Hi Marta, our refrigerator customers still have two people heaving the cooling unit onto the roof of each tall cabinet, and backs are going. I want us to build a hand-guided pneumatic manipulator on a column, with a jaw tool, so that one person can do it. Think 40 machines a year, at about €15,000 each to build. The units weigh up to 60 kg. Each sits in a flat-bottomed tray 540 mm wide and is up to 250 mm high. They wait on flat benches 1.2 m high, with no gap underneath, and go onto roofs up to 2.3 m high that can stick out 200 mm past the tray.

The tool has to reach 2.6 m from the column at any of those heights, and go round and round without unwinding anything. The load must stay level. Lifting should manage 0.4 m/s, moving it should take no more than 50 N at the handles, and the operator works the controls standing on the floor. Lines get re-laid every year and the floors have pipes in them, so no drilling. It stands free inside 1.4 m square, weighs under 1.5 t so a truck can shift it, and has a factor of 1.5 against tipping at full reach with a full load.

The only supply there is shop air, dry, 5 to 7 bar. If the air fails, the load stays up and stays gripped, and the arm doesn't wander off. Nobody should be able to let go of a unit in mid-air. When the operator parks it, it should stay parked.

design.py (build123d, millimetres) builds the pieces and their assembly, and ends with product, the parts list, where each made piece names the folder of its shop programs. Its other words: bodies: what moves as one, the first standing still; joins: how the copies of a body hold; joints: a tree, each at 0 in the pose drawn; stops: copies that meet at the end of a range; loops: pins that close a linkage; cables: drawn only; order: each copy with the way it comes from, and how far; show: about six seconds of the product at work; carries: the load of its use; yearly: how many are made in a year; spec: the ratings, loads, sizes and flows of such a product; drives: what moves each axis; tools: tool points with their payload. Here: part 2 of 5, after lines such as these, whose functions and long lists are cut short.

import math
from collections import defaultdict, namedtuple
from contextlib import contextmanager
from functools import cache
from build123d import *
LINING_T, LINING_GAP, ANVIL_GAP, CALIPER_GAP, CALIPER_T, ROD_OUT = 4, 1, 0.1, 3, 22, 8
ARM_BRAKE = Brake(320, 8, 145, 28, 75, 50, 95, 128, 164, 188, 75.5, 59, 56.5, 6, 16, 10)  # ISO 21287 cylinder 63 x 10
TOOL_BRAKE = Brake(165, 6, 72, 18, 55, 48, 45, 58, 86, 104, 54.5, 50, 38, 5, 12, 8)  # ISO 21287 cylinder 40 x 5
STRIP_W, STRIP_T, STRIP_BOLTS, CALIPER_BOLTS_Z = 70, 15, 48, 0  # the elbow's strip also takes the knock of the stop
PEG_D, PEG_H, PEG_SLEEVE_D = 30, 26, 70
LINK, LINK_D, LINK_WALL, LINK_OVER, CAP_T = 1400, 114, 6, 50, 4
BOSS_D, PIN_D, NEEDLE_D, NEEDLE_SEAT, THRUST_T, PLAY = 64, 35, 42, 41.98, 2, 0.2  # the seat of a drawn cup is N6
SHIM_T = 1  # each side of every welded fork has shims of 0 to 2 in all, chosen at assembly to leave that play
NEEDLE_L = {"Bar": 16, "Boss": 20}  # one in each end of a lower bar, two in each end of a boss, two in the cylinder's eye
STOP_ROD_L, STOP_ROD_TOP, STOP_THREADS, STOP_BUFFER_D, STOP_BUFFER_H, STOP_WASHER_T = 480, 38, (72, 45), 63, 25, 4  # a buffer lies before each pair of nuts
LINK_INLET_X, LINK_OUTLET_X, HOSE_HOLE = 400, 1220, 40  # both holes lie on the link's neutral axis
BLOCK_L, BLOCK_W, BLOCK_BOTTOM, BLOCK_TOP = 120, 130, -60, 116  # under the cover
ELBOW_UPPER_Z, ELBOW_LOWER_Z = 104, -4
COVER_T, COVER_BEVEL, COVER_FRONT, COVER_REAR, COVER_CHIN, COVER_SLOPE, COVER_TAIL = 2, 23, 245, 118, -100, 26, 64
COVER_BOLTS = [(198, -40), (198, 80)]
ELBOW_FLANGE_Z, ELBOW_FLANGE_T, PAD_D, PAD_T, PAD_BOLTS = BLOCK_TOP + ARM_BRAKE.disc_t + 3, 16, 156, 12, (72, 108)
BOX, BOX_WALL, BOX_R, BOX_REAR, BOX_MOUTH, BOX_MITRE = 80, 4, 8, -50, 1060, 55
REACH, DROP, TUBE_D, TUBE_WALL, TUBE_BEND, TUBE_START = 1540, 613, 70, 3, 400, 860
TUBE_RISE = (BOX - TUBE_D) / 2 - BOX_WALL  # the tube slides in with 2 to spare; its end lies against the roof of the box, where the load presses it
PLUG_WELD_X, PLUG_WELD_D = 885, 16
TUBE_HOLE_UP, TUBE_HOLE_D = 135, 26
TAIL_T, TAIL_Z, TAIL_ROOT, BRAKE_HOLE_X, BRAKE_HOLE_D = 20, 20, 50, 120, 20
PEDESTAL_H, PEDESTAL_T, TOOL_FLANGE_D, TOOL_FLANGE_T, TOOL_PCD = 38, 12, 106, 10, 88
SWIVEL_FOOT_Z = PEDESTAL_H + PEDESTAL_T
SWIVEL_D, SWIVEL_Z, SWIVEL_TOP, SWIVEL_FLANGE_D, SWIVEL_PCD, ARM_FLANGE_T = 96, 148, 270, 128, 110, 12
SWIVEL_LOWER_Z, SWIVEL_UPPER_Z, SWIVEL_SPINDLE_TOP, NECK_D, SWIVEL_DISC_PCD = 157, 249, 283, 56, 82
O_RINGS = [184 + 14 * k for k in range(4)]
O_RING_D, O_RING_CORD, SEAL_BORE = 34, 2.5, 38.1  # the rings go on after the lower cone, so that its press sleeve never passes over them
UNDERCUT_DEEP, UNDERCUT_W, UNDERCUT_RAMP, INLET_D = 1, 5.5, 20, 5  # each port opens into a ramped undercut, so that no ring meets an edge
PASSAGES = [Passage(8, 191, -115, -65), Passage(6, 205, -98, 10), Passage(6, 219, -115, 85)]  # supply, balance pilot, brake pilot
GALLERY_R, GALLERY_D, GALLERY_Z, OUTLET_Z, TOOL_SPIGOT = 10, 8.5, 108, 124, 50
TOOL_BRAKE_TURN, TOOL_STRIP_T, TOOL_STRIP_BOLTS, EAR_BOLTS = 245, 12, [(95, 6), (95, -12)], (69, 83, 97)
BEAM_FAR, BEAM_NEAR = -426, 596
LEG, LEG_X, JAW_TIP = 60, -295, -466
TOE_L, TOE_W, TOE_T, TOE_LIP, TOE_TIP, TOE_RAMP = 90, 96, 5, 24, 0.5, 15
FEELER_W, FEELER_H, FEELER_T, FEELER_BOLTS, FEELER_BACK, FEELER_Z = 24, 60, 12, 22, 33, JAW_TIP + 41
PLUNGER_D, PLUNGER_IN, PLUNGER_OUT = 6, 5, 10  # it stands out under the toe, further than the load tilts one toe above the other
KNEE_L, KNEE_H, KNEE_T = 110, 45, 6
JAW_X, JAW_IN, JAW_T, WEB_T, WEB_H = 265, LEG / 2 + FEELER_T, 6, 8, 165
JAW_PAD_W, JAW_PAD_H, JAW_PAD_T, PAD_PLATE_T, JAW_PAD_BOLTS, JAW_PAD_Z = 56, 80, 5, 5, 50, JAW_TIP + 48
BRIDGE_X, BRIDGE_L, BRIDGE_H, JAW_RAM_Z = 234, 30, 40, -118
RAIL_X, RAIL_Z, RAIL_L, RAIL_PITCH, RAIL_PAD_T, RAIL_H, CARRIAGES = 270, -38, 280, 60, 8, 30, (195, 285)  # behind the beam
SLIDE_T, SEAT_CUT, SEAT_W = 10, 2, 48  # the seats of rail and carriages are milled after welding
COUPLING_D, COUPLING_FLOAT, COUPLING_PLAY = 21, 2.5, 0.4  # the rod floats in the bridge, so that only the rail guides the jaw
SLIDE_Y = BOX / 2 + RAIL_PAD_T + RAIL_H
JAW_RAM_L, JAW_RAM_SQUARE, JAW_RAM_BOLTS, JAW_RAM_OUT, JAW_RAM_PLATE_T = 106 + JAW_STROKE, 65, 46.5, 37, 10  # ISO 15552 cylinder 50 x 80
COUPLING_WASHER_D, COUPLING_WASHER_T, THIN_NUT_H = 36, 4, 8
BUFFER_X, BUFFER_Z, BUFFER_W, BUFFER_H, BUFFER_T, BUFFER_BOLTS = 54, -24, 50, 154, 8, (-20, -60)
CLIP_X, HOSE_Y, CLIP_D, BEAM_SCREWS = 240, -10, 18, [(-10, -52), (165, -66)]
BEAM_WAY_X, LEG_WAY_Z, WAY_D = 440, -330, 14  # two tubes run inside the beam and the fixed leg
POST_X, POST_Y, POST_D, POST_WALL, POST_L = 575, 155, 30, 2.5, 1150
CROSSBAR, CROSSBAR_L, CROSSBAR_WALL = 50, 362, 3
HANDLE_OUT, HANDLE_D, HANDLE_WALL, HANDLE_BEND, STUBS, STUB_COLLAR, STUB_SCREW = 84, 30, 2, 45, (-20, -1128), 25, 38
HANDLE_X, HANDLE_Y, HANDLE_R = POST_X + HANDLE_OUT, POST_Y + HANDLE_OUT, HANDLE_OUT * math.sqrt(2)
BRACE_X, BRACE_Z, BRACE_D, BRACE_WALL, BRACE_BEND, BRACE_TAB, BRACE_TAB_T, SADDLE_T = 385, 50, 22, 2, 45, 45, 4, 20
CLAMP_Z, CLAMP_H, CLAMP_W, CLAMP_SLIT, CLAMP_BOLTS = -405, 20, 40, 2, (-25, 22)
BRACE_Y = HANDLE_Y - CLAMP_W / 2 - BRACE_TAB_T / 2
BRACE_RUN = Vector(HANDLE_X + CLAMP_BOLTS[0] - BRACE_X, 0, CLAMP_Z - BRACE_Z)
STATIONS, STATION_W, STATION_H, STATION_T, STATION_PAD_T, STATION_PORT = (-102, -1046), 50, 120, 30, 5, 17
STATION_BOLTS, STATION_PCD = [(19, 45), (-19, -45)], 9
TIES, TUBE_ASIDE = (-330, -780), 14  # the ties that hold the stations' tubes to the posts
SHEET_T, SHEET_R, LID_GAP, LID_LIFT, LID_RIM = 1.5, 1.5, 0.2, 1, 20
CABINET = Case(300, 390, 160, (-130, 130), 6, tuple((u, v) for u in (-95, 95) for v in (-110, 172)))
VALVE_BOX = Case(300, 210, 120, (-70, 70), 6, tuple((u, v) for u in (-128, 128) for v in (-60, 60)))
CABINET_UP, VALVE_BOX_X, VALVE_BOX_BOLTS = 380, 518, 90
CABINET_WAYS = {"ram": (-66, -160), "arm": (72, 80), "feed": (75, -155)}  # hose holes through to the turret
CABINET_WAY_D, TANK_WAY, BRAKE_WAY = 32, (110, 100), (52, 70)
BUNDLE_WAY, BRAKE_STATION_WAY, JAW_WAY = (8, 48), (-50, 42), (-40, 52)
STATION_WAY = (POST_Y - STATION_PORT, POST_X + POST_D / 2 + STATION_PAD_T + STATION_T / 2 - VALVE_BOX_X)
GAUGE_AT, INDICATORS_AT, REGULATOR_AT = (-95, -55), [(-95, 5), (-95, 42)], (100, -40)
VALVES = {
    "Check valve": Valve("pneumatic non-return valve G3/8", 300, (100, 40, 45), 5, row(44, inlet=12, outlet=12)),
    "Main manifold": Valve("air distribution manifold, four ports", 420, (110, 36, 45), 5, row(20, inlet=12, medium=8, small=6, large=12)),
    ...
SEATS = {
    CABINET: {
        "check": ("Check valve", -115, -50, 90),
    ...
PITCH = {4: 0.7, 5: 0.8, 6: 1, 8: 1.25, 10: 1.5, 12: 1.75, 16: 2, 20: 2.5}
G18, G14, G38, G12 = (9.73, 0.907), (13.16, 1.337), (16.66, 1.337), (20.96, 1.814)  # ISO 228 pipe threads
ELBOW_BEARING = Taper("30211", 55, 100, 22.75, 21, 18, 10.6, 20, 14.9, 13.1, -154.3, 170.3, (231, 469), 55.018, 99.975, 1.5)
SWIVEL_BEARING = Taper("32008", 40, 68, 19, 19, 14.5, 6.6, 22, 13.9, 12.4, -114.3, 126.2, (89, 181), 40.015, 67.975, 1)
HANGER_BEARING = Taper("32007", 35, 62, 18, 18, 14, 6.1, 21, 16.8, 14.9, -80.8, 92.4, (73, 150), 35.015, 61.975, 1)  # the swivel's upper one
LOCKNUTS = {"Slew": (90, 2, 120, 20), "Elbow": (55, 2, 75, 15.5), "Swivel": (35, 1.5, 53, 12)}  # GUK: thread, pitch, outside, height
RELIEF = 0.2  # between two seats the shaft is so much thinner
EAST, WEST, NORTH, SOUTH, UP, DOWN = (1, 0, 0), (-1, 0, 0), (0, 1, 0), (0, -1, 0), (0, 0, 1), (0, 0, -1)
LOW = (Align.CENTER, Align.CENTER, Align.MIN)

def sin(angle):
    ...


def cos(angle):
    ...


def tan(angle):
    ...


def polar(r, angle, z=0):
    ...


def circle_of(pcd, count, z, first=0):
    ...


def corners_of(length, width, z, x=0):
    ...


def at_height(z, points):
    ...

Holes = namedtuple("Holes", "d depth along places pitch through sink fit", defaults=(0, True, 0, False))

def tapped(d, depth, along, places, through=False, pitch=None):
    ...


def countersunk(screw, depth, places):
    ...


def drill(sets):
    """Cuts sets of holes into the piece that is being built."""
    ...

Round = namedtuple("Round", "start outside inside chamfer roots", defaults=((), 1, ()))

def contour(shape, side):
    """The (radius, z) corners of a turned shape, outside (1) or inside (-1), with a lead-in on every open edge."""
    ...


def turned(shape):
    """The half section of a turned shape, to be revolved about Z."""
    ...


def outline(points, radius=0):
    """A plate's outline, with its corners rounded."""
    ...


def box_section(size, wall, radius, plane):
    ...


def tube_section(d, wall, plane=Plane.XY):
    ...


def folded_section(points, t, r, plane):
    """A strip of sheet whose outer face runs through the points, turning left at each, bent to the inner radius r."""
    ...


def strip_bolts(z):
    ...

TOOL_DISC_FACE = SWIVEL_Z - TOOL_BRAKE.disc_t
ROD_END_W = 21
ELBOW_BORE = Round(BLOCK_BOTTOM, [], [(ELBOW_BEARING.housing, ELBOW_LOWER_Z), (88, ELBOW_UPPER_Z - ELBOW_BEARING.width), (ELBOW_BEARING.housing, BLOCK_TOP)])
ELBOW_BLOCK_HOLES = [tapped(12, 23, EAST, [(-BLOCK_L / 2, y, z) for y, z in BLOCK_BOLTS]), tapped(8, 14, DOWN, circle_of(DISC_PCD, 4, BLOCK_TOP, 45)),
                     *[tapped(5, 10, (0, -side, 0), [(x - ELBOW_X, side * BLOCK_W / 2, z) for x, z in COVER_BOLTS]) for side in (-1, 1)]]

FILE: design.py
def make_elbow_block():
    with BuildPart() as block:
        with Locations((0, 0, BLOCK_BOTTOM)):
            Box(BLOCK_L, BLOCK_W, BLOCK_TOP - BLOCK_BOTTOM, align=LOW)
        with BuildSketch(Plane.XZ):
            Polygon((0, BLOCK_BOTTOM), *contour(ELBOW_BORE, -1), (0, BLOCK_TOP), align=None)
        revolve(axis=Axis.Z, mode=Mode.SUBTRACT)
        drill(ELBOW_BLOCK_HOLES)
    return block.part


ELBOW_NUT_Z = ELBOW_LOWER_Z - ELBOW_BEARING.width
ELBOW_THREAD_Z, ELBOW_PAD_Z = ELBOW_NUT_Z - 20, ELBOW_FLANGE_Z + ELBOW_FLANGE_T
ELBOW_SPINDLE = Round(BLOCK_BOTTOM - 2, [(50, ELBOW_THREAD_Z), (55, ELBOW_NUT_Z + 1), (51.5, ELBOW_NUT_Z + 5), (ELBOW_BEARING.shaft, ELBOW_LOWER_Z),
                                         (ELBOW_BEARING.bore - RELIEF, ELBOW_UPPER_Z - 24), (ELBOW_BEARING.shaft, ELBOW_UPPER_Z), (75, ELBOW_FLANGE_Z),
                                         (PAD_D, ELBOW_PAD_Z), (HOSE_HOLE - 0.3, ELBOW_PAD_Z + 4)], [(25, ELBOW_PAD_Z + 4)],
                      roots=[(ELBOW_BEARING.shaft, ELBOW_UPPER_Z, ELBOW_BEARING.root), (75, ELBOW_FLANGE_Z, 4)])
ELBOW_SPINDLE_HOLES = [tapped(12, ELBOW_FLANGE_T, DOWN, corners_of(*PAD_BOLTS, ELBOW_PAD_Z), through=True)]


def make_elbow_spindle():
    with BuildPart() as spindle:
        revolve(turned(ELBOW_SPINDLE), Axis.Z)
        drill(ELBOW_SPINDLE_HOLES)
    return spindle.part


# The cover lies on its front: x across, y up, z toward the turret.
COVER_HALF = BLOCK_W / 2 + COVER_T
COVER_SECTION = [(-COVER_HALF, COVER_FRONT - COVER_TAIL), (-COVER_HALF, COVER_BEVEL), (COVER_BEVEL - COVER_HALF, 0), (COVER_HALF - COVER_BEVEL, 0), (COVER_HALF, COVER_BEVEL), (COVER_HALF, COVER_FRONT - COVER_TAIL)]
COVER_KNEE = COVER_BEVEL + 8
COVER_HEEL = COVER_CHIN - (COVER_FRONT - COVER_TAIL - COVER_KNEE) * tan(COVER_SLOPE)
COVER_SIDE = [(COVER_KNEE, COVER_CHIN), (COVER_FRONT - COVER_TAIL, COVER_HEEL), (COVER_FRONT - COVER_TAIL, COVER_HEEL + 40),
              (COVER_FRONT - COVER_REAR, BLOCK_BOTTOM - 4), (COVER_FRONT - COVER_REAR, BLOCK_TOP - 2)]  # depth and height of each corner


def make_head_cover():
    with BuildPart() as cover:
        extrude(folded_section(COVER_SECTION, COVER_T, COVER_T, Plane.XZ), 200, both=True)
        with BuildSketch(Plane.YZ):
            Polygon(*[(up, depth) for depth, up in [(-1, COVER_CHIN), *COVER_SIDE, (-1, BLOCK_TOP - 2)]][::-1], align=None)
        extrude(amount=BLOCK_W, both=True, mode=Mode.INTERSECT)
        drill([Holes(5.5, 2 * COVER_HALF, EAST, [(-COVER_HALF, z, COVER_FRONT - x) for x, z in COVER_BOLTS])])
    return cover.part


# The cover's floor lies upside down on its long slope: x across, y toward the front from the fold.
COVER_FLOOR_HALF, COVER_FLOOR_L, COVER_FLOOR_NOSE = BLOCK_W / 2 - 0.2, 165, COVER_KNEE - COVER_T - 0.4
COVER_FLOOR_BEVEL = COVER_BEVEL - 0.5
COVER_FLOOR_SECTION = [(-COVER_FLOOR_L, 0), (0, 0), (COVER_FLOOR_NOSE * cos(COVER_SLOPE), COVER_FLOOR_NOSE * sin(COVER_SLOPE))]


def make_cover_floor():
    half, nose, bevel = COVER_FLOOR_HALF, COVER_FLOOR_NOSE, COVER_FLOOR_BEVEL
    with BuildPart() as floor:
        extrude(folded_section(COVER_FLOOR_SECTION, COVER_T, COVER_T, Plane.YZ), half, both=True)
        with BuildSketch(Plane.XY.rotated((COVER_SLOPE, 0, 0))):
            Polygon((half, nose - bevel), (half, nose), (half - bevel, nose), align=None)
            mirror(about=Plane.YZ)
        extrude(amount=COVER_T, mode=Mode.SUBTRACT)
    return floor.part


# ---------------------------------------------------------------- terminal arm

ARM_BOX_HOLES = [Holes(HOSE_HOLE, BOX_WALL, UP, [(0, 0, -BOX / 2)]), Holes(BRAKE_HOLE_D, BOX_WALL, NORTH, [(BRAKE_HOLE_X, -BOX / 2, 0)]),
                 Holes(PLUG_WELD_D, BOX_WALL, DOWN, [(PLUG_WELD_X, 0, BOX / 2)])]


def make_arm_box():
    with BuildPart() as box:
        extrude(box_section(BOX, BOX_WALL, BOX_R, Plane.YZ.offset(BOX_REAR)), BOX_MOUTH - BOX_REAR + BOX)
        split(bisect_by=Plane((BOX_MOUTH, 0, 0), z_dir=(cos(BOX_MITRE), 0, sin(BOX_MITRE))), keep=Keep.BOTTOM)
        drill(ARM_BOX_HOLES)
    return box.part


def make_mouth_plate():
    """It closes the mitre, and is welded all round to the box and to the tube, which passes aslant through its oval."""
    shift, r = CAP_T * tan(BOX_MITRE), TUBE_D / 2 + 0.2  # so far the tube moves along the plate on its way through
    with BuildPart() as plate:
        with BuildSketch():
            with Locations((shift / 4, 0)):
                RectangleRounded(BOX / cos(BOX_MITRE) + shift / 2, BOX, BOX_R)
            with BuildLine():
                for middle, first in ((shift, -90), (0, 90)):
                    half = [(middle + (r * cos(turn) - TUBE_RISE) / cos(BOX_MITRE), r * sin(turn)) for turn in range(first, first + 181, 15)]
                    for k in range(0, len(half) - 1, 2):
                        ThreePointArc(*half[k:k + 3])
                    Line(half[-1], Vector(half[-1]) + (shift - 2 * middle, 0))
            make_face(mode=Mode.SUBTRACT)
        extrude(amount=CAP_T)
    return plate.part


def make_box_cap():
    with BuildPart() as cap:
        with BuildSketch():
            RectangleRounded(BOX, BOX, BOX_R)
        extrude(amount=CAP_T)
    return cap.part


ARM_PAD_HOLES = [Holes(13, PAD_T, DOWN, corners_of(*PAD_BOLTS, PAD_T))]


def make_arm_pad():
    with BuildPart() as pad:
        extrude(tube_section(PAD_D, (PAD_D - HOSE_HOLE) / 2), PAD_T)
        drill(ARM_PAD_HOLES)
    return pad.part


TAIL_BOLTS = [(ARM_BRAKE.back + STRIP_T / 2, y, TAIL_T) for y, _ in strip_bolts(0)]
ARM_TAIL_HOLES = [Holes(9, TAIL_T, DOWN, TAIL_BOLTS)]


def make_arm_tail():
    side = [(BOX / 2, TAIL_ROOT / 2), (PAD_D / 2 - 10, TAIL_ROOT / 2), (PAD_D / 2 + 30, STRIP_W / 2), (ARM_BRAKE.back + STRIP_T + 4, STRIP_W / 2)]  # its root passes between the pad's screws
    with BuildPart() as tail:
        extrude(outline([(x, -y) for x, y in side] + side[::-1]), TAIL_T)
        drill(ARM_TAIL_HOLES)
    return tail.part


ARM_TUBE_HOLES = [Holes(TUBE_HOLE_D, 12, EAST, [(REACH - TUBE_D / 2, 0, TUBE_HOLE_UP - DROP)])]


def make_arm_tube():
    with BuildPart() as tube:
        with BuildLine(Plane.XZ) as path:
            FilletPolyline((TUBE_START, TUBE_RISE), (REACH, TUBE_RISE), (REACH, -DROP), radius=TUBE_BEND)
        sweep(tube_section(TUBE_D, TUBE_WALL, Plane((TUBE_START, 0, TUBE_RISE), NORTH, EAST)), path.wire())
        drill(ARM_TUBE_HOLES)
    return tube.part


SWIVEL_SPIGOT = 80
ARM_FLANGE = Round(0, [(SWIVEL_FLANGE_D, ARM_FLANGE_T)], [(SWIVEL_SPIGOT, 3.5), (TUBE_D - 2 * TUBE_WALL + 1, ARM_FLANGE_T)], 0.5)
ARM_FLANGE_HOLES = [Holes(9, ARM_FLANGE_T, DOWN, circle_of(SWIVEL_PCD, 6, ARM_FLANGE_T, 30))]


def make_arm_flange():
    with BuildPart() as flange:
        revolve(turned(ARM_FLANGE), Axis.Z)
        drill(ARM_FLANGE_HOLES)
    return flange.part


# ---------------------------------------------------------------- swivel

SWIVEL_SEAT_Z = SWIVEL_LOWER_Z + SWIVEL_BEARING.width
SWIVEL_HOUSING = Round(SWIVEL_Z, [(SWIVEL_D, SWIVEL_TOP - 10), (SWIVEL_FLANGE_D, SWIVEL_TOP), (SWIVEL_SPIGOT - 0.1, SWIVEL_TOP + 3)],
                       [(SWIVEL_BEARING.housing, SWIVEL_SEAT_Z), (58, SWIVEL_SEAT_Z + 3), (SEAL_BORE, SWIVEL_UPPER_Z - 3, 0.5), (53, SWIVEL_UPPER_Z), (HANGER_BEARING.housing, SWIVEL_TOP + 3)])
UNDERCUTS = [SWIVEL_SEAT_Z + 3 - UNDERCUT_W / 2] + [air.groove_z for air in PASSAGES]  # the first is the bore's lead-in
SWIVEL_HOUSING_HOLES = [tapped(8, 10, DOWN, circle_of(SWIVEL_PCD, 6, SWIVEL_TOP, 30), through=True), tapped(5, 12, UP, circle_of(SWIVEL_DISC_PCD, 4, SWIVEL_Z, 45))]
for air in PASSAGES:
    mouth, inward = [polar(SWIVEL_D / 2, air.inlet_turn, air.groove_z)], polar(-1, air.inlet_turn)
    SWIVEL_HOUSING_HOLES += [tapped(G18[0], 9, inward, mouth, pitch=G18[1]), Holes(INLET_D, (SWIVEL_D - SEAL_BORE) / 2, inward, mouth)]


def undercut(z):
    """The (radius, z) corners of an undercut in the sealing bore."""
    r, half, ramp = SEAL_BORE / 2, UNDERCUT_W / 2, UNDERCUT_DEEP / tan(UNDERCUT_RAMP)
    return [(r, z - half - ramp), (r + UNDERCUT_DEEP, z - half), (r + UNDERCUT_DEEP, z + half), (r, z + half + ramp)]


def make_swivel_housing():
    with BuildPart() as housing:
        revolve(turned(SWIVEL_HOUSING), Axis.Z)
        with BuildSketch(Plane.XZ):
            for z in UNDERCUTS:
                Polygon(*undercut(z), align=None)
        revolve(axis=Axis.Z, mode=Mode.SUBTRACT)
        drill(SWIVEL_HOUSING_HOLES)
    return housing.part


SWIVEL_NUT_Z = SWIVEL_UPPER_Z + HANGER_BEARING.width
LAND_D = SEAL_BORE - 0.2
GROOVES = sorted([(z, O_RING_D, 3.4) for z in O_RINGS] + [(air.groove_z, O_RING_D, 6) for air in PASSAGES])  # middle, diameter, width
SWIVEL_SPINDLE = Round(SWIVEL_FOOT_Z - 3, [(TOOL_SPIGOT - 0.3, SWIVEL_FOOT_Z), (TOOL_FLANGE_D, SWIVEL_FOOT_Z + TOOL_FLANGE_T), (NECK_D, TOOL_DISC_FACE - 2), (50, SWIVEL_LOWER_Z),
                                           (SWIVEL_BEARING.shaft, SWIVEL_SEAT_Z + 1), *[s for z, d, w in GROOVES for s in ((LAND_D, z - w / 2), (d, z + w / 2))],
                                           (LAND_D, SWIVEL_UPPER_Z - 3), (HANGER_BEARING.shaft, SWIVEL_NUT_Z - 4), (32.5, SWIVEL_NUT_Z - 1), (35, SWIVEL_SPINDLE_TOP, 1.2)],
                       roots=[(SWIVEL_BEARING.shaft, SWIVEL_LOWER_Z, SWIVEL_BEARING.root)])
SWIVEL_SPINDLE_HOLES = [Holes(9, TOOL_FLANGE_T, UP, circle_of(TOOL_PCD, 6, SWIVEL_FOOT_Z, TOOL_BRAKE_TURN + 30))]
SWIVEL_WELL = Holes(34, GALLERY_Z - SWIVEL_SPINDLE.start, UP, [(0, 0, SWIVEL_SPINDLE.start)])
for air in PASSAGES:  # each gallery is drilled from the floor of the well, and plugged there
    mouth, outlet, inward = [polar(GALLERY_R, air.outlet_turn, GALLERY_Z)], [polar(NECK_D / 2, air.outlet_turn, OUTLET_Z)], polar(-1, air.outlet_turn)
    SWIVEL_SPINDLE_HOLES += [Holes(GALLERY_D, air.groove_z + 3 - GALLERY_Z, UP, mouth, through=False), Holes(10, 10, UP, mouth, PITCH[10]),
                             Holes(4, LAND_D / 2 - GALLERY_R, inward, [polar(LAND_D / 2, air.outlet_turn, air.groove_z)]),
                             tapped(G18[0], 12, inward, outlet, pitch=G18[1])]


def make_swivel_spindle():
    with BuildPart() as spindle:
        revolve(turned(SWIVEL_SPINDLE), Axis.Z)
        drill([SWIVEL_WELL, *SWIVEL_SPINDLE_HOLES])
    return spindle.part


# ---------------------------------------------------------------- tool

CLIP_BOLT = (CLIP_X, HOSE_Y + CLIP_D / 2 + 10)
BEAM_HOLES = [tapped(4, BOX_WALL, NORTH, [(BUFFER_X, -BOX / 2, z) for z in BUFFER_BOLTS], through=True), tapped(4, BOX_WALL, DOWN, [(*CLIP_BOLT, 0)], through=True),
              tapped(4, BOX_WALL, NORTH, [(x, -BOX / 2, z) for x, z in BEAM_SCREWS], through=True),
              Holes(WAY_D, BOX_WALL, SOUTH, [(BEAM_WAY_X, BOX / 2, -BOX / 2)]), Holes(30, BOX_WALL, UP, [(LEG_X - LEG / 2, 0, -BOX)])]


def make_beam():
    with BuildPart() as beam:
        extrude(box_section(BOX, BOX_WALL, BOX_R, Plane((BEAM_FAR, 0, -BOX / 2), x_dir=NORTH, z_dir=EAST)), BEAM_NEAR - BEAM_FAR)
        drill(BEAM_HOLES)
    return beam.part


def make_pedestal():
    with BuildPart() as pedestal:
        extrude(tube_section(TUBE_D, TUBE_WALL), PEDESTAL_H)
    return pedestal.part


PEDESTAL_FLANGE_HOLES = [tapped(8, PEDESTAL_T, DOWN, circle_of(TOOL_PCD, 6, PEDESTAL_T, 30), through=True),
                         tapped(6, 13, NORTH, [(x, -TOOL_BRAKE.width / 2, PEDESTAL_T / 2) for x in EAR_BOLTS])]


def make_pedestal_flange():
    with BuildPart() as flange:
        with BuildSketch():
            Circle(TOOL_FLANGE_D / 2)
            with Locations((0, -TOOL_BRAKE.width / 2)):
                Rectangle(TOOL_BRAKE.back, 24, align=(Align.MIN, Align.MIN))  # the ear that carries the brake
            Circle(TOOL_SPIGOT / 2, mode=Mode.SUBTRACT)
        extrude(amount=PEDESTAL_T)
        drill(PEDESTAL_FLANGE_HOLES)
    return flange.part


JAW_PAD_SPOTS = [(0, side * JAW_PAD_BOLTS / 2) for side in (-1, 1)]
FEELER_SPOTS = [FEELER_Z + side * FEELER_BOLTS / 2 for side in (-1, 1)]
FIXED_LEG_L = -BOX - JAW_TIP
FIXED_LEG_HOLES = [tapped(4, BOX_WALL, WEST, [(LEG / 2, 0, JAW_PAD_Z - JAW_TIP + z) for _, z in JAW_PAD_SPOTS], through=True),
                   tapped(4, BOX_WALL, SOUTH, [(LEG / 2 - FEELER_BACK, LEG / 2, z - JAW_TIP) for z in FEELER_SPOTS], through=True),
                   Holes(WAY_D, BOX_WALL, SOUTH, [(LEG / 2 - FEELER_BACK, LEG / 2, LEG_WAY_Z - JAW_TIP)])]


def make_fixed_leg():
    with BuildPart() as leg:
        extrude(box_section(LEG, BOX_WALL, BOX_R, Plane.XY), FIXED_LEG_L)
        drill(FIXED_LEG_HOLES)
    return leg.part


def make_knee():
    with BuildPart() as knee:
        extrude(outline([(0, -KNEE_H), (8, -KNEE_H), (KNEE_L, -5), (KNEE_L, 0), (7, 0), (0, -7)]), KNEE_T)
    return knee.part


def make_toe():
    with BuildPart() as toe:
        with BuildSketch():
            with Locations((TOE_LIP - TOE_L / 2, 0)):
                RectangleRounded(TOE_L, TOE_W, 6)
            with Locations((-FEELER_BACK, (LEG + FEELER_T) / 2)):
                Circle(PLUNGER_D / 2 + 1, mode=Mode.SUBTRACT)
        extrude(amount=TOE_T)
        with BuildSketch(Plane.XZ):
            Polygon((TOE_LIP, TOE_TIP), (TOE_LIP, TOE_T), (TOE_LIP - (TOE_T - TOE_TIP) / tan(TOE_RAMP), TOE_T), align=None)
        extrude(amount=TOE_W, both=True, mode=Mode.SUBTRACT)
    return toe.part


def make_jaw_pad():
    with BuildPart() as pad:
        with BuildSketch():
            RectangleRounded(JAW_PAD_W, JAW_PAD_H, 5)
            with Locations(*JAW_PAD_SPOTS):
                Circle(5, mode=Mode.SUBTRACT)  # the screws' heads go through to the plate
        extrude(amount=JAW_PAD_T)
    return pad.part


PAD_PLATE_HOLES = [countersunk(4, PAD_PLATE_T, at_height(PAD_PLATE_T, JAW_PAD_SPOTS))]


def make_pad_plate():
    with BuildPart() as plate:
        with BuildSketch():
            RectangleRounded(JAW_PAD_W, JAW_PAD_H, 5)
        extrude(amount=PAD_PLATE_T)
        drill(PAD_PLATE_HOLES)
    return plate.part


JAW_CHEEK_HOLES = [Holes(4.5, JAW_T, DOWN, [(JAW_X + FEELER_BACK, z, JAW_T) for z in FEELER_SPOTS])]


def make_jaw_cheek():
    tab, shoulder, back, waist, chin = BRIDGE_X - 4, JAW_RAM_Z - 6, JAW_X + 92, JAW_TIP + WEB_H + 8, JAW_RAM_Z - BRIDGE_H / 2 - 4
    notch, throat = (tab + 66, shoulder), (JAW_X + 8, chin - 64)  # the gusset from chin to throat carries the grip's bending into the bridge
    with BuildPart() as cheek:
        with BuildSketch() as plate:
            Polygon((JAW_X, JAW_TIP), (JAW_X + 46, JAW_TIP), (back - 4, waist), (back, shoulder), notch, (tab + 66, -66), (tab, -66), (tab, chin), throat, (JAW_X, waist), align=None)
            outer = [v for v in plate.vertices() if (v.X, v.Y) not in (notch, throat)]
            fillet(outer, 3)
            for corner, radius in ((notch, 12), (throat, 60)):
                fillet(plate.vertices().sort_by_distance(corner)[0], radius)
        extrude(amount=JAW_T)
        drill(JAW_CHEEK_HOLES)
    return cheek.part


JAW_WEB_HOLES = [tapped(4, WEB_T, DOWN, [(0, JAW_PAD_Z - JAW_TIP + z, WEB_T) for _, z in JAW_PAD_SPOTS], through=True)]


def make_jaw_web():
    with BuildPart() as web:
        Box(2 * JAW_IN, WEB_H, WEB_T, align=(Align.CENTER, Align.MIN, Align.MIN))
        drill(JAW_WEB_HOLES)
    return web.part


JAW_BRIDGE_HOLES = [Holes(COUPLING_D + 2 * COUPLING_FLOAT, BRIDGE_L, WEST, [(BRIDGE_L / 2, 0, 0)])]
JAW_SPACER_L = SLIDE_Y - SEAT_CUT - JAW_IN - JAW_T


def make_jaw_bridge():
    with BuildPart() as bridge:
        Box(BRIDGE_L, 2 * JAW_IN, BRIDGE_H)
        drill(JAW_BRIDGE_HOLES)
    return bridge.part


COUPLING_L, COUPLING_HEAD, COUPLING_FLATS = BRIDGE_L + COUPLING_PLAY, 8, 32
ROD_COUPLING = Round(0, [(COUPLING_D, COUPLING_L), (COUPLING_WASHER_D, COUPLING_L + COUPLING_HEAD)], (), 0.5)
ROD_COUPLING_HOLES = [tapped(16, COUPLING_L + COUPLING_HEAD, DOWN, [(0, 0, COUPLING_L + COUPLING_HEAD)], through=True, pitch=1.5)]


def make_rod_coupling():
    with BuildPart() as coupling:
        revolve(turned(ROD_COUPLING), Axis.Z)
        with Locations(*[(0, side * (COUPLING_FLATS / 2 + 5), COUPLING_L) for side in (-1, 1)]):
            Box(COUPLING_WASHER_D, 10, COUPLING_HEAD, align=LOW, mode=Mode.SUBTRACT)
        drill(ROD_COUPLING_HOLES)
    return coupling.part


def make_coupling_washer():
    with BuildPart() as washer:
        extrude(tube_section(COUPLING_WASHER_D, (COUPLING_WASHER_D - 16.5) / 2), COUPLING_WASHER_T)
    return washer.part


def make_jaw_spacer():
    with BuildPart() as spacer:
        Box(BRIDGE_L, JAW_SPACER_L, BRIDGE_H)
    return spacer.part


CARRIAGE_BOLTS = (36, 32)
SLIDE_BOLTS = [(x, RAIL_Z + z) for middle in CARRIAGES for x, z, _ in corners_of(*CARRIAGE_BOLTS, 0, middle)]
SLIDE_PLATE_HOLES = [Holes(5.5, SLIDE_T, DOWN, at_height(SLIDE_T, SLIDE_BOLTS))]


def make_slide_plate():
    left, right, low = CARRIAGES[0] - 30, CARRIAGES[1] + 30, JAW_RAM_Z - BRIDGE_H / 2 - 8
    with BuildPart() as plate:
        extrude(outline([(BRIDGE_X - 10, low), (BRIDGE_X + BRIDGE_L + 10, low), (right, RAIL_Z - 30), (right, RAIL_Z + 28), (left, RAIL_Z + 28), (left, RAIL_Z - 30)], 6), SLIDE_T + SEAT_CUT)
        with Locations((left, RAIL_Z - SEAT_W / 2, SLIDE_T)):
            Box(right - left, 2 * SEAT_W, SEAT_CUT, align=Align.MIN, mode=Mode.SUBTRACT)
        drill(SLIDE_PLATE_HOLES)
    return plate.part


RAIL_BOLTS = [(RAIL_PITCH * k, 0) for k in range(-2, 3)]
RAIL_PAD_HOLES = [tapped(5, RAIL_PAD_T, DOWN, at_height(RAIL_PAD_T, RAIL_BOLTS), through=True)]


def make_rail_pad():
    with BuildPart() as pad:
        Box(RAIL_L + 10, 40, RAIL_PAD_T, align=LOW)
        drill(RAIL_PAD_HOLES)
    return pad.part


def make_cylinder_plate():
    top = -BOX - JAW_RAM_Z
    with BuildPart() as plate:
        with BuildSketch():
            add(outline([(-36, -36), (36, -36), (36, top), (-36, top)], 3))
            Circle(20.2, mode=Mode.SUBTRACT)  # takes the ISO 15552 centring collar
        extrude(amount=JAW_RAM_PLATE_T)
        drill(CYLINDER_PLATE_HOLES)
    return plate.part


CYLINDER_PLATE_HOLES = [Holes(9, JAW_RAM_PLATE_T, DOWN, corners_of(JAW_RAM_BOLTS, JAW_RAM_BOLTS, JAW_RAM_PLATE_T))]
SIDE_BUFFER_HOLES = [countersunk(4, BUFFER_T, [(0, z - BUFFER_Z, BUFFER_T) for z in BUFFER_BOLTS])]


def make_side_buffer():
    flank, tip = BUFFER_W / 2, 11
    with BuildPart() as buffer:
        with BuildSketch() as oval:
            with BuildLine():
                right = ThreePointArc((tip, -BUFFER_H / 2), (flank, 0), (tip, BUFFER_H / 2))
                left = ThreePointArc((-tip, BUFFER_H / 2), (-flank, 0), (-tip, -BUFFER_H / 2))
                Line(right @ 1, left @ 0)
                Line(left @ 1, right @ 0)
            make_face()
            fillet(oval.vertices(), 10)
        extrude(amount=BUFFER_T)
        drill(SIDE_BUFFER_HOLES)
    return buffer.part


CROSSBAR_HOLES = [Holes(d, CROSSBAR_WALL, way, [(0, side * VALVE_BOX_BOLTS, -way[2] * CROSSBAR / 2) for side in (-1, 1)]) for d, way in ((6.6, DOWN), (12, UP))]  # screw, and access for its key


def make_crossbar():
    with BuildPart() as bar:
        extrude(box_section(CROSSBAR, CROSSBAR_WALL, 2 * CROSSBAR_WALL, Plane.XZ), CROSSBAR_L / 2, both=True)
        drill(CROSSBAR_HOLES)
    return bar.part


def make_crossbar_cap():
    with BuildPart() as cap:
        with BuildSketch():
            RectangleRounded(CROSSBAR, CROSSBAR, 2 * CROSSBAR_WALL)
        extrude(amount=CAP_T)
    return cap.part


STUB_D = 16
POST_HOLES = [Holes(STUB_D, POST_D, WEST, [(POST_D / 2, 0, z) for z in STUBS])]


def make_post():
    with BuildPart() as post:
        extrude(tube_section(POST_D, POST_WALL), -POST_L)
        drill(POST_HOLES)
    return post.part


HANDLE_STUB = Round(-POST_D / 2, [(STUB_D - 0.2, POST_D / 2), (HANDLE_D, STUB_COLLAR), (HANDLE_D - 2 * HANDLE_WALL - 0.4, STUB_SCREW + 12)])
HANDLE_STUB_HOLES = [tapped(5, 12, SOUTH, [(0, HANDLE_STUB.outside[-1][0] / 2, STUB_SCREW)])]


def make_handle_stub():
    with BuildPart() as stub:
        revolve(turned(HANDLE_STUB), Axis.Z)
        drill(HANDLE_STUB_HOLES)
    return stub.part


HANDLE_HOLES = [Holes(5.5, 5, SOUTH, [(STUB_SCREW, HANDLE_D / 2, z) for z in STUBS])]


def make_handle():
    with BuildPart() as handle:
        with BuildLine(Plane.XZ) as path:
            FilletPolyline((STUB_COLLAR, STUBS[0]), (HANDLE_R, STUBS[0]), (HANDLE_R, STUBS[1]), (STUB_COLLAR, STUBS[1]), radius=HANDLE_BEND)
        sweep(tube_section(HANDLE_D, HANDLE_WALL, Plane((STUB_COLLAR, 0, STUBS[0]), z_dir=EAST)), path.wire())
        drill(HANDLE_HOLES)
    return handle.part


BRACE_LEG = BRACE_RUN.length - BRACE_TAB - CAP_T


def make_brace():
    with BuildPart() as brace:
        with BuildLine() as path:
            FilletPolyline((BRACE_LEG, -BRACE_Y), (0, -BRACE_Y), (0, BRACE_Y), (BRACE_LEG, BRACE_Y), radius=BRACE_BEND)
        sweep(tube_section(BRACE_D, BRACE_WALL, Plane((BRACE_LEG, -BRACE_Y, 0), z_dir=WEST)), path.wire())
    return brace.part


def make_brace_cap():
    with BuildPart() as cap:
        Cylinder(BRACE_D / 2, CAP_T, align=LOW)
    return cap.part


def make_brace_tab():
    with BuildPart() as tab:
        with BuildSketch():
            Polygon((-BRACE_TAB, 1 - BRACE_D / 2), (0, -8), (0, 8), (-BRACE_TAB, BRACE_D / 2 - 1), align=None)
            Circle(8)
            Circle(2.75, mode=Mode.SUBTRACT)
        extrude(amount=BRACE_TAB_T)
    return tab.part


def make_saddle():
    with BuildPart() as saddle:
        with BuildSketch():
            Polygon((-28, -BRACE_Z), (28, -BRACE_Z), (20, -6), (-20, -6), align=None)
            Circle(BRACE_D / 2, mode=Mode.SUBTRACT)
        extrude(amount=SADDLE_T)
    return saddle.part


CLAMP_ENDS = (CLAMP_BOLTS[0] - 7, CLAMP_BOLTS[1] + 6)
CLAMP_T, CLAMP_SPOTS = (CLAMP_W - CLAMP_SLIT) / 2, [(x, CLAMP_W / 2, 0) for x in CLAMP_BOLTS]
CLAMP_CAP_HOLES, CLAMP_BODY_HOLES = [Holes(5.5, CLAMP_T, SOUTH, CLAMP_SPOTS)], [tapped(5, CLAMP_T, SOUTH, CLAMP_SPOTS, through=True)]


def clamp_half(holes):
    with BuildPart() as half:
        with BuildSketch():
            with Locations((CLAMP_ENDS[0], CLAMP_SLIT / 2)):
                Rectangle(CLAMP_ENDS[1] - CLAMP_ENDS[0], CLAMP_T, align=(Align.MIN, Align.MIN))
            Circle(HANDLE_D / 2, mode=Mode.SUBTRACT)
        extrude(amount=CLAMP_H / 2, both=True)
        drill(holes)
    return half.part


def make_clamp_cap():
    return clamp_half(CLAMP_CAP_HOLES)


def make_clamp_body():
    return clamp_half(CLAMP_BODY_HOLES)

STATION_PAD_HOLES = [tapped(4, STATION_PAD_T, DOWN, at_height(STATION_PAD_T, STATION_BOLTS), through=True)]


def make_station_pad():
    with BuildPart() as pad:
        with BuildSketch():
            RectangleRounded(STATION_W, STATION_H, 4)
        extrude(amount=STATION_PAD_T)
        drill(STATION_PAD_HOLES)
    return pad.part


# ---------------------------------------------------------------- cabinet and valve box

# A folded tray, open toward +z: outer sizes, and its round holes (diameter, place) in the back and (diameter, along, out) in each wall.
Tray = namedtuple("Tray", "width height depth back walls")
CORNER_RELIEF, CORNER_GAP = SHEET_T + SHEET_R + 1, SHEET_T + 0.3
CLINCH = {5: (6.4, 8.7, 2), 6: (8.7, 11, 4)}  # hole, body, height


def lid_of(case, holes):
    grow = 2 * (SHEET_T + LID_GAP)
    bolts = [(5.5, v, SHEET_T + LID_RIM / 2) for v in case.lid_bolts]
    return Tray(case.width + grow, case.height + grow, SHEET_T + LID_RIM, holes, {EAST: bolts, WEST: bolts})


def lid_nuts(case):
    return [(CLINCH[5][0], v, case.depth + LID_LIFT - LID_RIM / 2) for v in case.lid_bolts]


CABINET_BACK = [(9, p) for p in CABINET.plate_bolts] + [(CABINET_WAY_D, p) for p in CABINET_WAYS.values()]
CABINET_TRAY = Tray(*CABINET[:3], CABINET_BACK, {EAST: lid_nuts(CABINET), WEST: lid_nuts(CABINET), SOUTH: [(14, *TANK_WAY), (14, *BRAKE_WAY)]})
CABINET_LID = lid_of(CABINET, [])
VALVE_BOX_TRAY = Tray(*VALVE_BOX[:3], [(5.5, p) for p in VALVE_BOX.plate_bolts],
                      {EAST: lid_nuts(VALVE_BOX) + [(25, *JAW_WAY)], WEST: lid_nuts(VALVE_BOX) + [(25, *BUNDLE_WAY), (14, *BRAKE_STATION_WAY)],
                       SOUTH: [h for side in (-1, 1) for h in ((CLINCH[6][0], side * VALVE_BOX_BOLTS, POST_X - VALVE_BOX_X), (14, side * STATION_WAY[0], STATION_WAY[1]))]})
VALVE_BOX_LID = lid_of(VALVE_BOX, [(22.4, (-u, v)) for u, v in (GAUGE_AT, *INDICATORS_AT, REGULATOR_AT)])


def folded_tray(t):
    x, y = t.width / 2, t.height / 2
    with BuildPart() as tray:
        extrude(folded_section([(-x, t.depth), (-x, 0), (x, 0), (x, t.depth)], SHEET_T, SHEET_R, Plane.XZ), y - CORNER_RELIEF, both=True)
        extrude(folded_section([(-y, t.depth), (-y, 0), (y, 0), (y, t.depth)], SHEET_T, SHEET_R, Plane.YZ), x - CORNER_RELIEF, both=True)
        with Locations(*[(side * (x - SHEET_T / 2), 0, CORNER_RELIEF) for side in (-1, 1)]):  # above the folds the walls reach out to close the corners
            Box(SHEET_T, t.height - 2 * CORNER_GAP, t.depth - CORNER_RELIEF, align=LOW)
        with Locations(*[(0, side * (y - SHEET_T / 2), CORNER_RELIEF) for side in (-1, 1)]):
            Box(t.width - 2 * CORNER_GAP, SHEET_T, t.depth - CORNER_RELIEF, align=LOW)
        drill([Holes(d, SHEET_T, UP, [(*p, 0)]) for d, p in t.back])
        drill([Holes(d, SHEET_T, (-a, -b, 0), [(a * x, along, out) if a else (along, b * y, out)]) for (a, b, _), holes in t.walls.items() for d, along, out in holes])
    return tray.part


def make_cabinet():
    return folded_tray(CABINET_TRAY)


def make_cabinet_lid():
    return folded_tray(CABINET_LID)


def make_valve_box():
    return folded_tray(VALVE_BOX_TRAY)


def make_valve_box_lid():
    return folded_tray(VALVE_BOX_LID)


def valve_bolts(valve):
    return [(side * (valve.size[0] / 2 - 7), side * (valve.size[1] / 2 - 6)) for side in (-1, 1)]


def valve_threads(case):
    spots = defaultdict(list)
    for name, u, v, turn in SEATS[case].values():
        spots[VALVES[name].screw] += [tuple(Vector(u, v, case.plate_t) + Vector(p).rotate(Axis.Z, turn)) for p in valve_bolts(VALVES[name])]
    return [tapped(d, case.plate_t, DOWN, places, through=True) for d, places in spots.items()]


CABINET_PLATE_HOLES = valve_threads(CABINET)
VALVE_PLATE_HOLES = [*valve_threads(VALVE_BOX), tapped(5, VALVE_BOX.plate_t, DOWN, at_height(VALVE_BOX.plate_t, VALVE_BOX.plate_bolts), through=True)]


def make_cabinet_plate():
    with BuildPart() as plate:
        with BuildSketch():
            RectangleRounded(CABINET.width - 24, CABINET.height - 20, 8)
            for d, place in CABINET_BACK:
                with Locations(place):
                    Circle(d / 2, mode=Mode.SUBTRACT)
        extrude(amount=CABINET.plate_t)
        drill(CABINET_PLATE_HOLES)
    return plate.part


def make_valve_plate():
    with BuildPart() as plate:
        with BuildSketch():
            RectangleRounded(VALVE_BOX.width - 30, VALVE_BOX.height - 22, 8)
        extrude(amount=VALVE_BOX.plate_t)
        drill(VALVE_PLATE_HOLES)
    return plate.part


# ---------------------------------------------------------------- bought: screws, nuts and washers

ACROSS_FLATS = {4: 7, 5: 8, 6: 10, 8: 13, 10: 16, 12: 18, 16: 24, 20: 30}
CAP_HEAD = {4: 7, 5: 8.5, 6: 10, 8: 13, 10: 16, 12: 18, 16: 24}
KEY = {4: 3, 5: 4, 6: 5, 8: 6, 10: 8, 12: 10, 16: 14}
HEX_HEAD = {6: 4, 8: 5.3, 12: 7.5, 16: 10, 20: 12.5}
NUT_H = {4: 3.2, 16: 14.8}
WASHER = {6: (6.4, 12, 1.6), 8: (8.4, 16, 1.6), 12: (13, 24, 2.5), 16: (17, 30, 3), 20: (21, 37, 3)}


def hexagon(across, z=0):
    with BuildSketch(Plane.XY.offset(z)) as section:
        RegularPolygon(across / 2, 6, major_radius=False)
    return section.sketch


def shank(d, length):
    return turned(Round(-length, [(d, 0, 0)]))


def make_cap_screw(d, length):
    with BuildPart() as screw:
        revolve(shank(d, length), Axis.Z)
        Cylinder(CAP_HEAD[d] / 2, d, align=LOW)
        chamfer(screw.edges().sort_by(Axis.Z)[-1], d / 10)
        extrude(hexagon(KEY[d], d), -d / 2, mode=Mode.SUBTRACT)
    return screw.part


def make_hex_bolt(d, length):
    with BuildPart() as bolt:
        revolve(shank(d, length), Axis.Z)
        extrude(hexagon(ACROSS_FLATS[d]), HEX_HEAD[d])
    return bolt.part


def make_countersunk_screw(d, length):
    with BuildPart() as screw:
        revolve(shank(d, length), Axis.Z)
        with Locations((0, 0, -0.62 * d)):
            Cone(d / 2, 1.12 * d, 0.62 * d, align=LOW)
        extrude(hexagon(KEY[d] - 1), -0.4 * d, mode=Mode.SUBTRACT)
    return screw.part


def make_button_screw(d, length):
    with BuildPart() as screw:
        revolve(shank(d, length), Axis.Z)
        Cylinder(0.95 * d, 0.55 * d, align=LOW)
        fillet(screw.edges().sort_by(Axis.Z)[-1], 0.48 * d)
        extrude(hexagon(KEY[d] - 1, 0.55 * d), -0.35 * d, mode=Mode.SUBTRACT)
    return screw.part


def make_set_screw(d, length):
    with BuildPart() as screw:
        revolve(shank(d, length), Axis.Z)
        extrude(hexagon(d / 2), -d / 2, mode=Mode.SUBTRACT)
    return screw.part


def make_nut(d, height):
    with BuildPart() as nut:
        extrude(hexagon(ACROSS_FLATS[d]), height)
        Hole(d / 2)
    return nut.part


def make_washer(d):
    bore, outside, t = WASHER[d]
    with BuildPart() as washer:
        extrude(tube_section(outside, (outside - bore) / 2), t)
    return washer.part


def make_clinch_nut(d):
    hole, body, height = CLINCH[d]
    with BuildPart() as nut:
        revolve(turned(Round(-0.9, [(hole, 0), (body, height)], [(d, height)], 0)), Axis.Z)
    return nut.part


def make_slotted_nut(name):
    d, _, outside, height = LOCKNUTS[name]
    with BuildPart() as nut:
        revolve(turned(Round(0, [(outside, height, 1.5)], [(d, height, 0)])), Axis.Z)
        with PolarLocations(outside / 2, 4):
            Box(5, outside / 12, height, align=LOW, mode=Mode.SUBTRACT)
    return nut.part


def make_panel_nut():
    with BuildPart() as nut:
        extrude(tube_section(28, 3), 3.5)
    return nut.part


def make_shim(bore, outside):
    with BuildPart() as shim:
        extrude(tube_section(outside, (outside - bore - 0.1) / 2), SHIM_T)
    return shim.part


def make_grease_nipple():
    """DIN 71412 A, M6."""
    deep, body, top = 5.5, 3, 10.5
    with BuildPart() as nipple:
        revolve(turned(Round(-deep, [(6, 0, 0.6)])), Axis.Z)
        with BuildSketch():
            RegularPolygon(7 / 2, 6, major_radius=False, rotation=30)
        extrude(amount=body)
        with BuildSketch(Plane.XZ):
            Polygon((0, body), (3, body), (2.45, 4.4), (2.45, 5.8), (3.25, 6.8), (3.25, 7.9), (1.6, top), (0, top), align=None)
        revolve(axis=Axis.Z)
        drill([Holes(2, 0.5, DOWN, [(0, 0, top)]), Holes(2.5, deep + body, UP, [(0, 0, -deep)])])
        with Locations((0, 0, top - 0.9)):
            Sphere(0.9)  # the ball that closes it
    return nipple.part


# ---------------------------------------------------------------- bought: bearings, guides and seals

def make_taper_cup(b):
    with BuildPart() as cup:
        Cylinder(b.outside / 2, b.cup, align=LOW)
        fillet(cup.edges().sort_by(Axis.Z)[0], 1.5)
        Cone(0.04 - b.apex * tan(b.angle), 0.04 + (b.cup - b.apex) * tan(b.angle), b.cup, align=LOW, mode=Mode.SUBTRACT)
    return cup.part


def make_taper_cone(b):
    half, long, face = b.angle - b.lean, 0.68 * b.cone, b.width - b.cone
    low, high = b.width - 0.87 * b.cone, b.width - 0.19 * b.cone
    r_low, r_high = ((z - b.apex) * tan(b.lean - half) + 0.3 for z in (low, high))
    with BuildPart() as cone:
        with BuildSketch(Plane.XZ):
            Polygon((b.bore / 2, face), (r_low + 0.12 * b.roller, face), (r_low + 0.12 * b.roller, low), (r_low, low), (r_high, high), (r_high + 0.35 * b.roller, high),
                    (r_high + 0.35 * b.roller, b.width), (b.bore / 2 + b.root, b.width), (b.bore / 2, b.width - b.root), align=None)
        revolve(axis=Axis.Z)
        with Locations(*[Rot(0, 0, 360 * k / b.count) * Pos(0, 0, b.apex) * Rot(0, b.lean, 0) * Pos(0, 0, b.middle) for k in range(b.count)]):
            Cone((b.middle - long / 2) * tan(half), (b.middle + long / 2) * tan(half), long)
    return cone.part


# Drawn cup needle bearing HK3520
BOSS_BEARING_BORE = 35  # shaft diameter, inside the needles
BOSS_BEARING_OD = 42  # outside diameter, once pressed in
BOSS_BEARING_L = 20  # width
BOSS_BEARING_NEEDLE = 2.5  # needle diameter
BOSS_BEARING_N = 36  # needles
BOSS_BEARING_WALL = 1.0  # cup wall


def make_boss_bearing_cup():
    with BuildPart() as cup:
        Cylinder(BOSS_BEARING_OD / 2, BOSS_BEARING_L)
        fillet(cup.edges().filter_by(GeomType.CIRCLE), 0.8 * BOSS_BEARING_WALL)  # drawn and rolled over
        Cylinder(BOSS_BEARING_OD / 2 - BOSS_BEARING_WALL, BOSS_BEARING_L - 2 * BOSS_BEARING_WALL, mode=Mode.SUBTRACT)
        Cylinder(BOSS_BEARING_BORE / 2 + 0.2 * BOSS_BEARING_NEEDLE, BOSS_BEARING_L, mode=Mode.SUBTRACT)  # the lips keep the cage in
    return Pos(0, 0, BOSS_BEARING_L / 2) * cup.part


def make_boss_bearing_needles():
    middle, room = (BOSS_BEARING_BORE + BOSS_BEARING_NEEDLE) / 2, BOSS_BEARING_L - 2 * BOSS_BEARING_WALL
    with BuildPart() as needles:
        Cylinder(middle + 0.25 * BOSS_BEARING_NEEDLE, room - 0.2)  # the cage
        Cylinder(middle - 0.2 * BOSS_BEARING_NEEDLE, room, mode=Mode.SUBTRACT)
        with PolarLocations(middle, BOSS_BEARING_N):
            Cylinder(BOSS_BEARING_NEEDLE / 2 - 0.01, room - 0.4 * BOSS_BEARING_NEEDLE - 0.6)
    return Pos(0, 0, BOSS_BEARING_L / 2) * needles.part


def make_bar_needle_cup():
    """The same bearing, narrower."""
    length, wall = NEEDLE_L["Bar"], BOSS_BEARING_WALL
    with BuildPart() as cup:
        revolve(turned(Round(0, [(NEEDLE_D, length, 0.6)], [(PIN_D + 1, wall), (NEEDLE_D - 2 * wall, length - wall), (PIN_D + 1, length)], 0)), Axis.Z)
    return cup.part


def make_bar_needle_cage():
    length = NEEDLE_L["Bar"]
    with BuildPart() as cage:
        extrude(tube_section(PIN_D + 3.6, 1, Plane.XY.offset(1.1)), length - 2.2)
        with Locations((0, 0, length / 2)), PolarLocations((PIN_D + BOSS_BEARING_NEEDLE) / 2, BOSS_BEARING_N):
            Cylinder(BOSS_BEARING_NEEDLE / 2 - 0.01, length - 3.6)
    return cage.part


def make_flanged_bush(bore, outside, length, flange):
    wall = (outside - bore) / 2
    with BuildPart() as bush:
        revolve(turned(Round(wall - length, [(outside + 0.04, 0), (flange, wall)], [(bore, wall)], 0.3)), Axis.Z)
    return bush.part


def make_shaft_seal(d, outside, width):
    r, rim = d / 2, outside / 2 + 0.1
    with BuildPart() as seal:
        with BuildSketch(Plane.XZ):
            Polygon((r + 2, 0), (rim - 0.6, 0), (rim, 0.8), (rim, width - 0.8), (rim - 0.6, width), (rim - 2.5, width), (rim - 2.5, 2.5), (r + 3.5, 2.5), (r + 3.5, width - 0.5), (r + 2, width - 0.5),
                    (r, 0.75 * width), (r, 0.68 * width), (r + 2, 2.5), align=None)
        revolve(axis=Axis.Z)
    return seal.part


def make_o_ring():
    with BuildPart() as ring:
        Torus((O_RING_D + O_RING_CORD) / 2, O_RING_CORD / 2)
    return ring.part


ROD_END_BALL, ROD_END_L = 28.6, 64


def make_rod_end():
    with BuildPart() as eye:
        Cylinder(19, 15, rotation=(90, 0, 0))
        fillet(eye.edges().filter_by(GeomType.CIRCLE), 2)
        with Locations((0, 0, -ROD_END_L)):
            Cylinder(10.9, ROD_END_L - 17, align=LOW)
        extrude(hexagon(22, -ROD_END_L), 8)
        with Locations((0, 0, -ROD_END_L)):
            Cylinder(8, 28, align=LOW, mode=Mode.SUBTRACT)
        Sphere(ROD_END_BALL / 2 + 0.03, mode=Mode.SUBTRACT)
    return eye.part


def make_rod_end_ball():
    with BuildPart() as ball:
        Sphere(ROD_END_BALL / 2)
        Box(ROD_END_BALL + 1, ROD_END_BALL + 1, ROD_END_W, mode=Mode.INTERSECT)
        Hole(8)
    return ball.part


def rail_section(play):
    w, waist, h = 10 + play, 7.3 + play, 17.5
    half = [(w, -play), (w, 0.45 * h), (waist, 0.58 * h), (waist, 0.68 * h), (w, 0.8 * h), (w, h - 1 + play), (w - 1, h + play)]
    with BuildSketch(Plane.YZ) as section:
        Polygon(*half, *[(-y, z) for y, z in half[::-1]], align=None)
    return section.sketch


def make_rail():
    with BuildPart() as rail:
        extrude(rail_section(0), RAIL_L / 2, both=True)
        with Locations(*at_height(17.5, RAIL_BOLTS)):
            CounterBoreHole(3, 4.75, 8.5)
    return rail.part


def make_carriage():
    with BuildPart() as carriage:
        with Locations((0, 0, 4.6)):
            Box(50.5, 44, RAIL_H - 4.6, align=LOW)
            Box(77.5, 42.6, RAIL_H - 5.8, align=LOW)
        extrude(rail_section(0.05), 40, both=True, mode=Mode.SUBTRACT)
        drill([Holes(5, 7, DOWN, corners_of(*CARRIAGE_BOLTS, RAIL_H))])
    return carriage.part


FOOT_H, FOOT_BALL_Z = 35, 13.5


def make_foot_stud():
    with BuildPart() as stud:
        with Locations((0, 0, FOOT_BALL_Z)):
            Sphere(10.5)
            Cylinder(6, FOOT_H - FOOT_BALL_Z, align=LOW)
        extrude(hexagon(24, FOOT_H), -9)
        with Locations((0, 0, FOOT_H)):
            Cylinder(8, 80, align=LOW)
    return stud.part


def make_foot_base():
    with BuildPart() as base:
        with BuildSketch(Plane.XZ):
            Polygon((0, 0), (40, 0), (40, 5), (18, 14.5), (15, 18.5), (0, 18.5), align=None)
        revolve(axis=Axis.Z)
        with Locations((0, 0, FOOT_BALL_Z)):
            Sphere(10.53, mode=Mode.SUBTRACT)
    return base.part


def make_lining(b):
    with BuildPart() as lining:
        Cylinder(b.lining / 2 - 0.3, LINING_T, align=LOW)
    return lining.part


def make_post_plug():
    with BuildPart() as plug:
        revolve(turned(Round(-4, [(POST_D, 0), (POST_D - 2 * POST_WALL + 0.6, 11)])), Axis.Z)
    return plug.part


def make_grommet(hole, bore, wall=SHEET_T):
    """A lip lies on the near side of the wall, and a bead springs out behind it."""
    with BuildPart() as grommet:
        revolve(turned(Round(-2, [(hole + 4, 0), (hole, wall), (hole + 1.6, wall + 2)], [(bore, wall + 2)], 0.2)), Axis.Z)
    return grommet.part


def make_tube_grommet(hole, bore, d, t):
    """As it lies in the round wall of a tube that stands along Z."""
    with BuildPart() as wall:
        extrude(tube_section(d, t).rotate(Axis.Z, 180), d, both=True)
        with BuildSketch(Plane.YZ):
            Circle(hole / 2)
        extrude(amount=d, mode=Mode.SUBTRACT)
    with BuildPart() as grommet:
        extrude(tube_section(d + 4, t + 4).rotate(Axis.Z, 180), hole, both=True)
        extrude(tube_section(hole + 3, (hole + 3 - bore) / 2, Plane.YZ), d, mode=Mode.INTERSECT)
        add(wall.part, mode=Mode.SUBTRACT)
    return grommet.part


def make_peg_sleeve():
    with BuildPart() as sleeve:
        extrude(tube_section(PEG_SLEEVE_D, (PEG_SLEEVE_D - PEG_D + 0.6) / 2), PEG_H - 1)
    return sleeve.part


def make_stop_buffer():
    with BuildPart() as buffer:
        extrude(tube_section(STOP_BUFFER_D, (STOP_BUFFER_D - 15.6) / 2), STOP_BUFFER_H)
    return buffer.part


def make_union_gasket():
    with BuildPart() as ring:
        extrude(tube_section(44, 7), 6)
    return ring.part


def make_cable_tie(tubes):
    """Round a post and one bundle of tubes, or two that lie opposite."""
    post, tube, aside = POST_D / 2, 4.5, TUBE_ASIDE * math.sqrt(2)
    turn = math.degrees(math.acos((post - tube) / aside))
    with BuildPart() as tie:
        with BuildSketch():
            for grow, mode in ((1.2, Mode.ADD), (0, Mode.SUBTRACT)):
                Circle(post + grow, mode=mode)
                a, b = Vector(polar(post + grow, turn)), Vector(polar(tube + grow, turn)) + (aside, 0, 0)
                with PolarLocations(0, tubes):
                    Polygon((a.X, -a.Y), (b.X, -b.Y), (b.X, b.Y), (a.X, a.Y), align=None, mode=mode)
                with PolarLocations(aside, tubes):
                    Circle(tube + grow, mode=mode)
            with Locations((0, post + 3)):
                Rectangle(7, 5)  # its head
        extrude(amount=4.8)
    return tie.part


def make_hose_clip():
    with BuildPart() as clip:
        with BuildSketch(Plane.YZ):
            with Locations((0, CLIP_D / 2 + 2)):
                Circle(CLIP_D / 2 + 2)
                Circle(CLIP_D / 2, mode=Mode.SUBTRACT)
            Rectangle(CLIP_D / 2 + 17, 1.8, align=(Align.MIN, Align.MIN))
        extrude(amount=6, both=True)
        drill([Holes(4.3, 1.8, DOWN, [(0, CLIP_BOLT[1] - HOSE_Y, 1.8)])])
    return clip.part
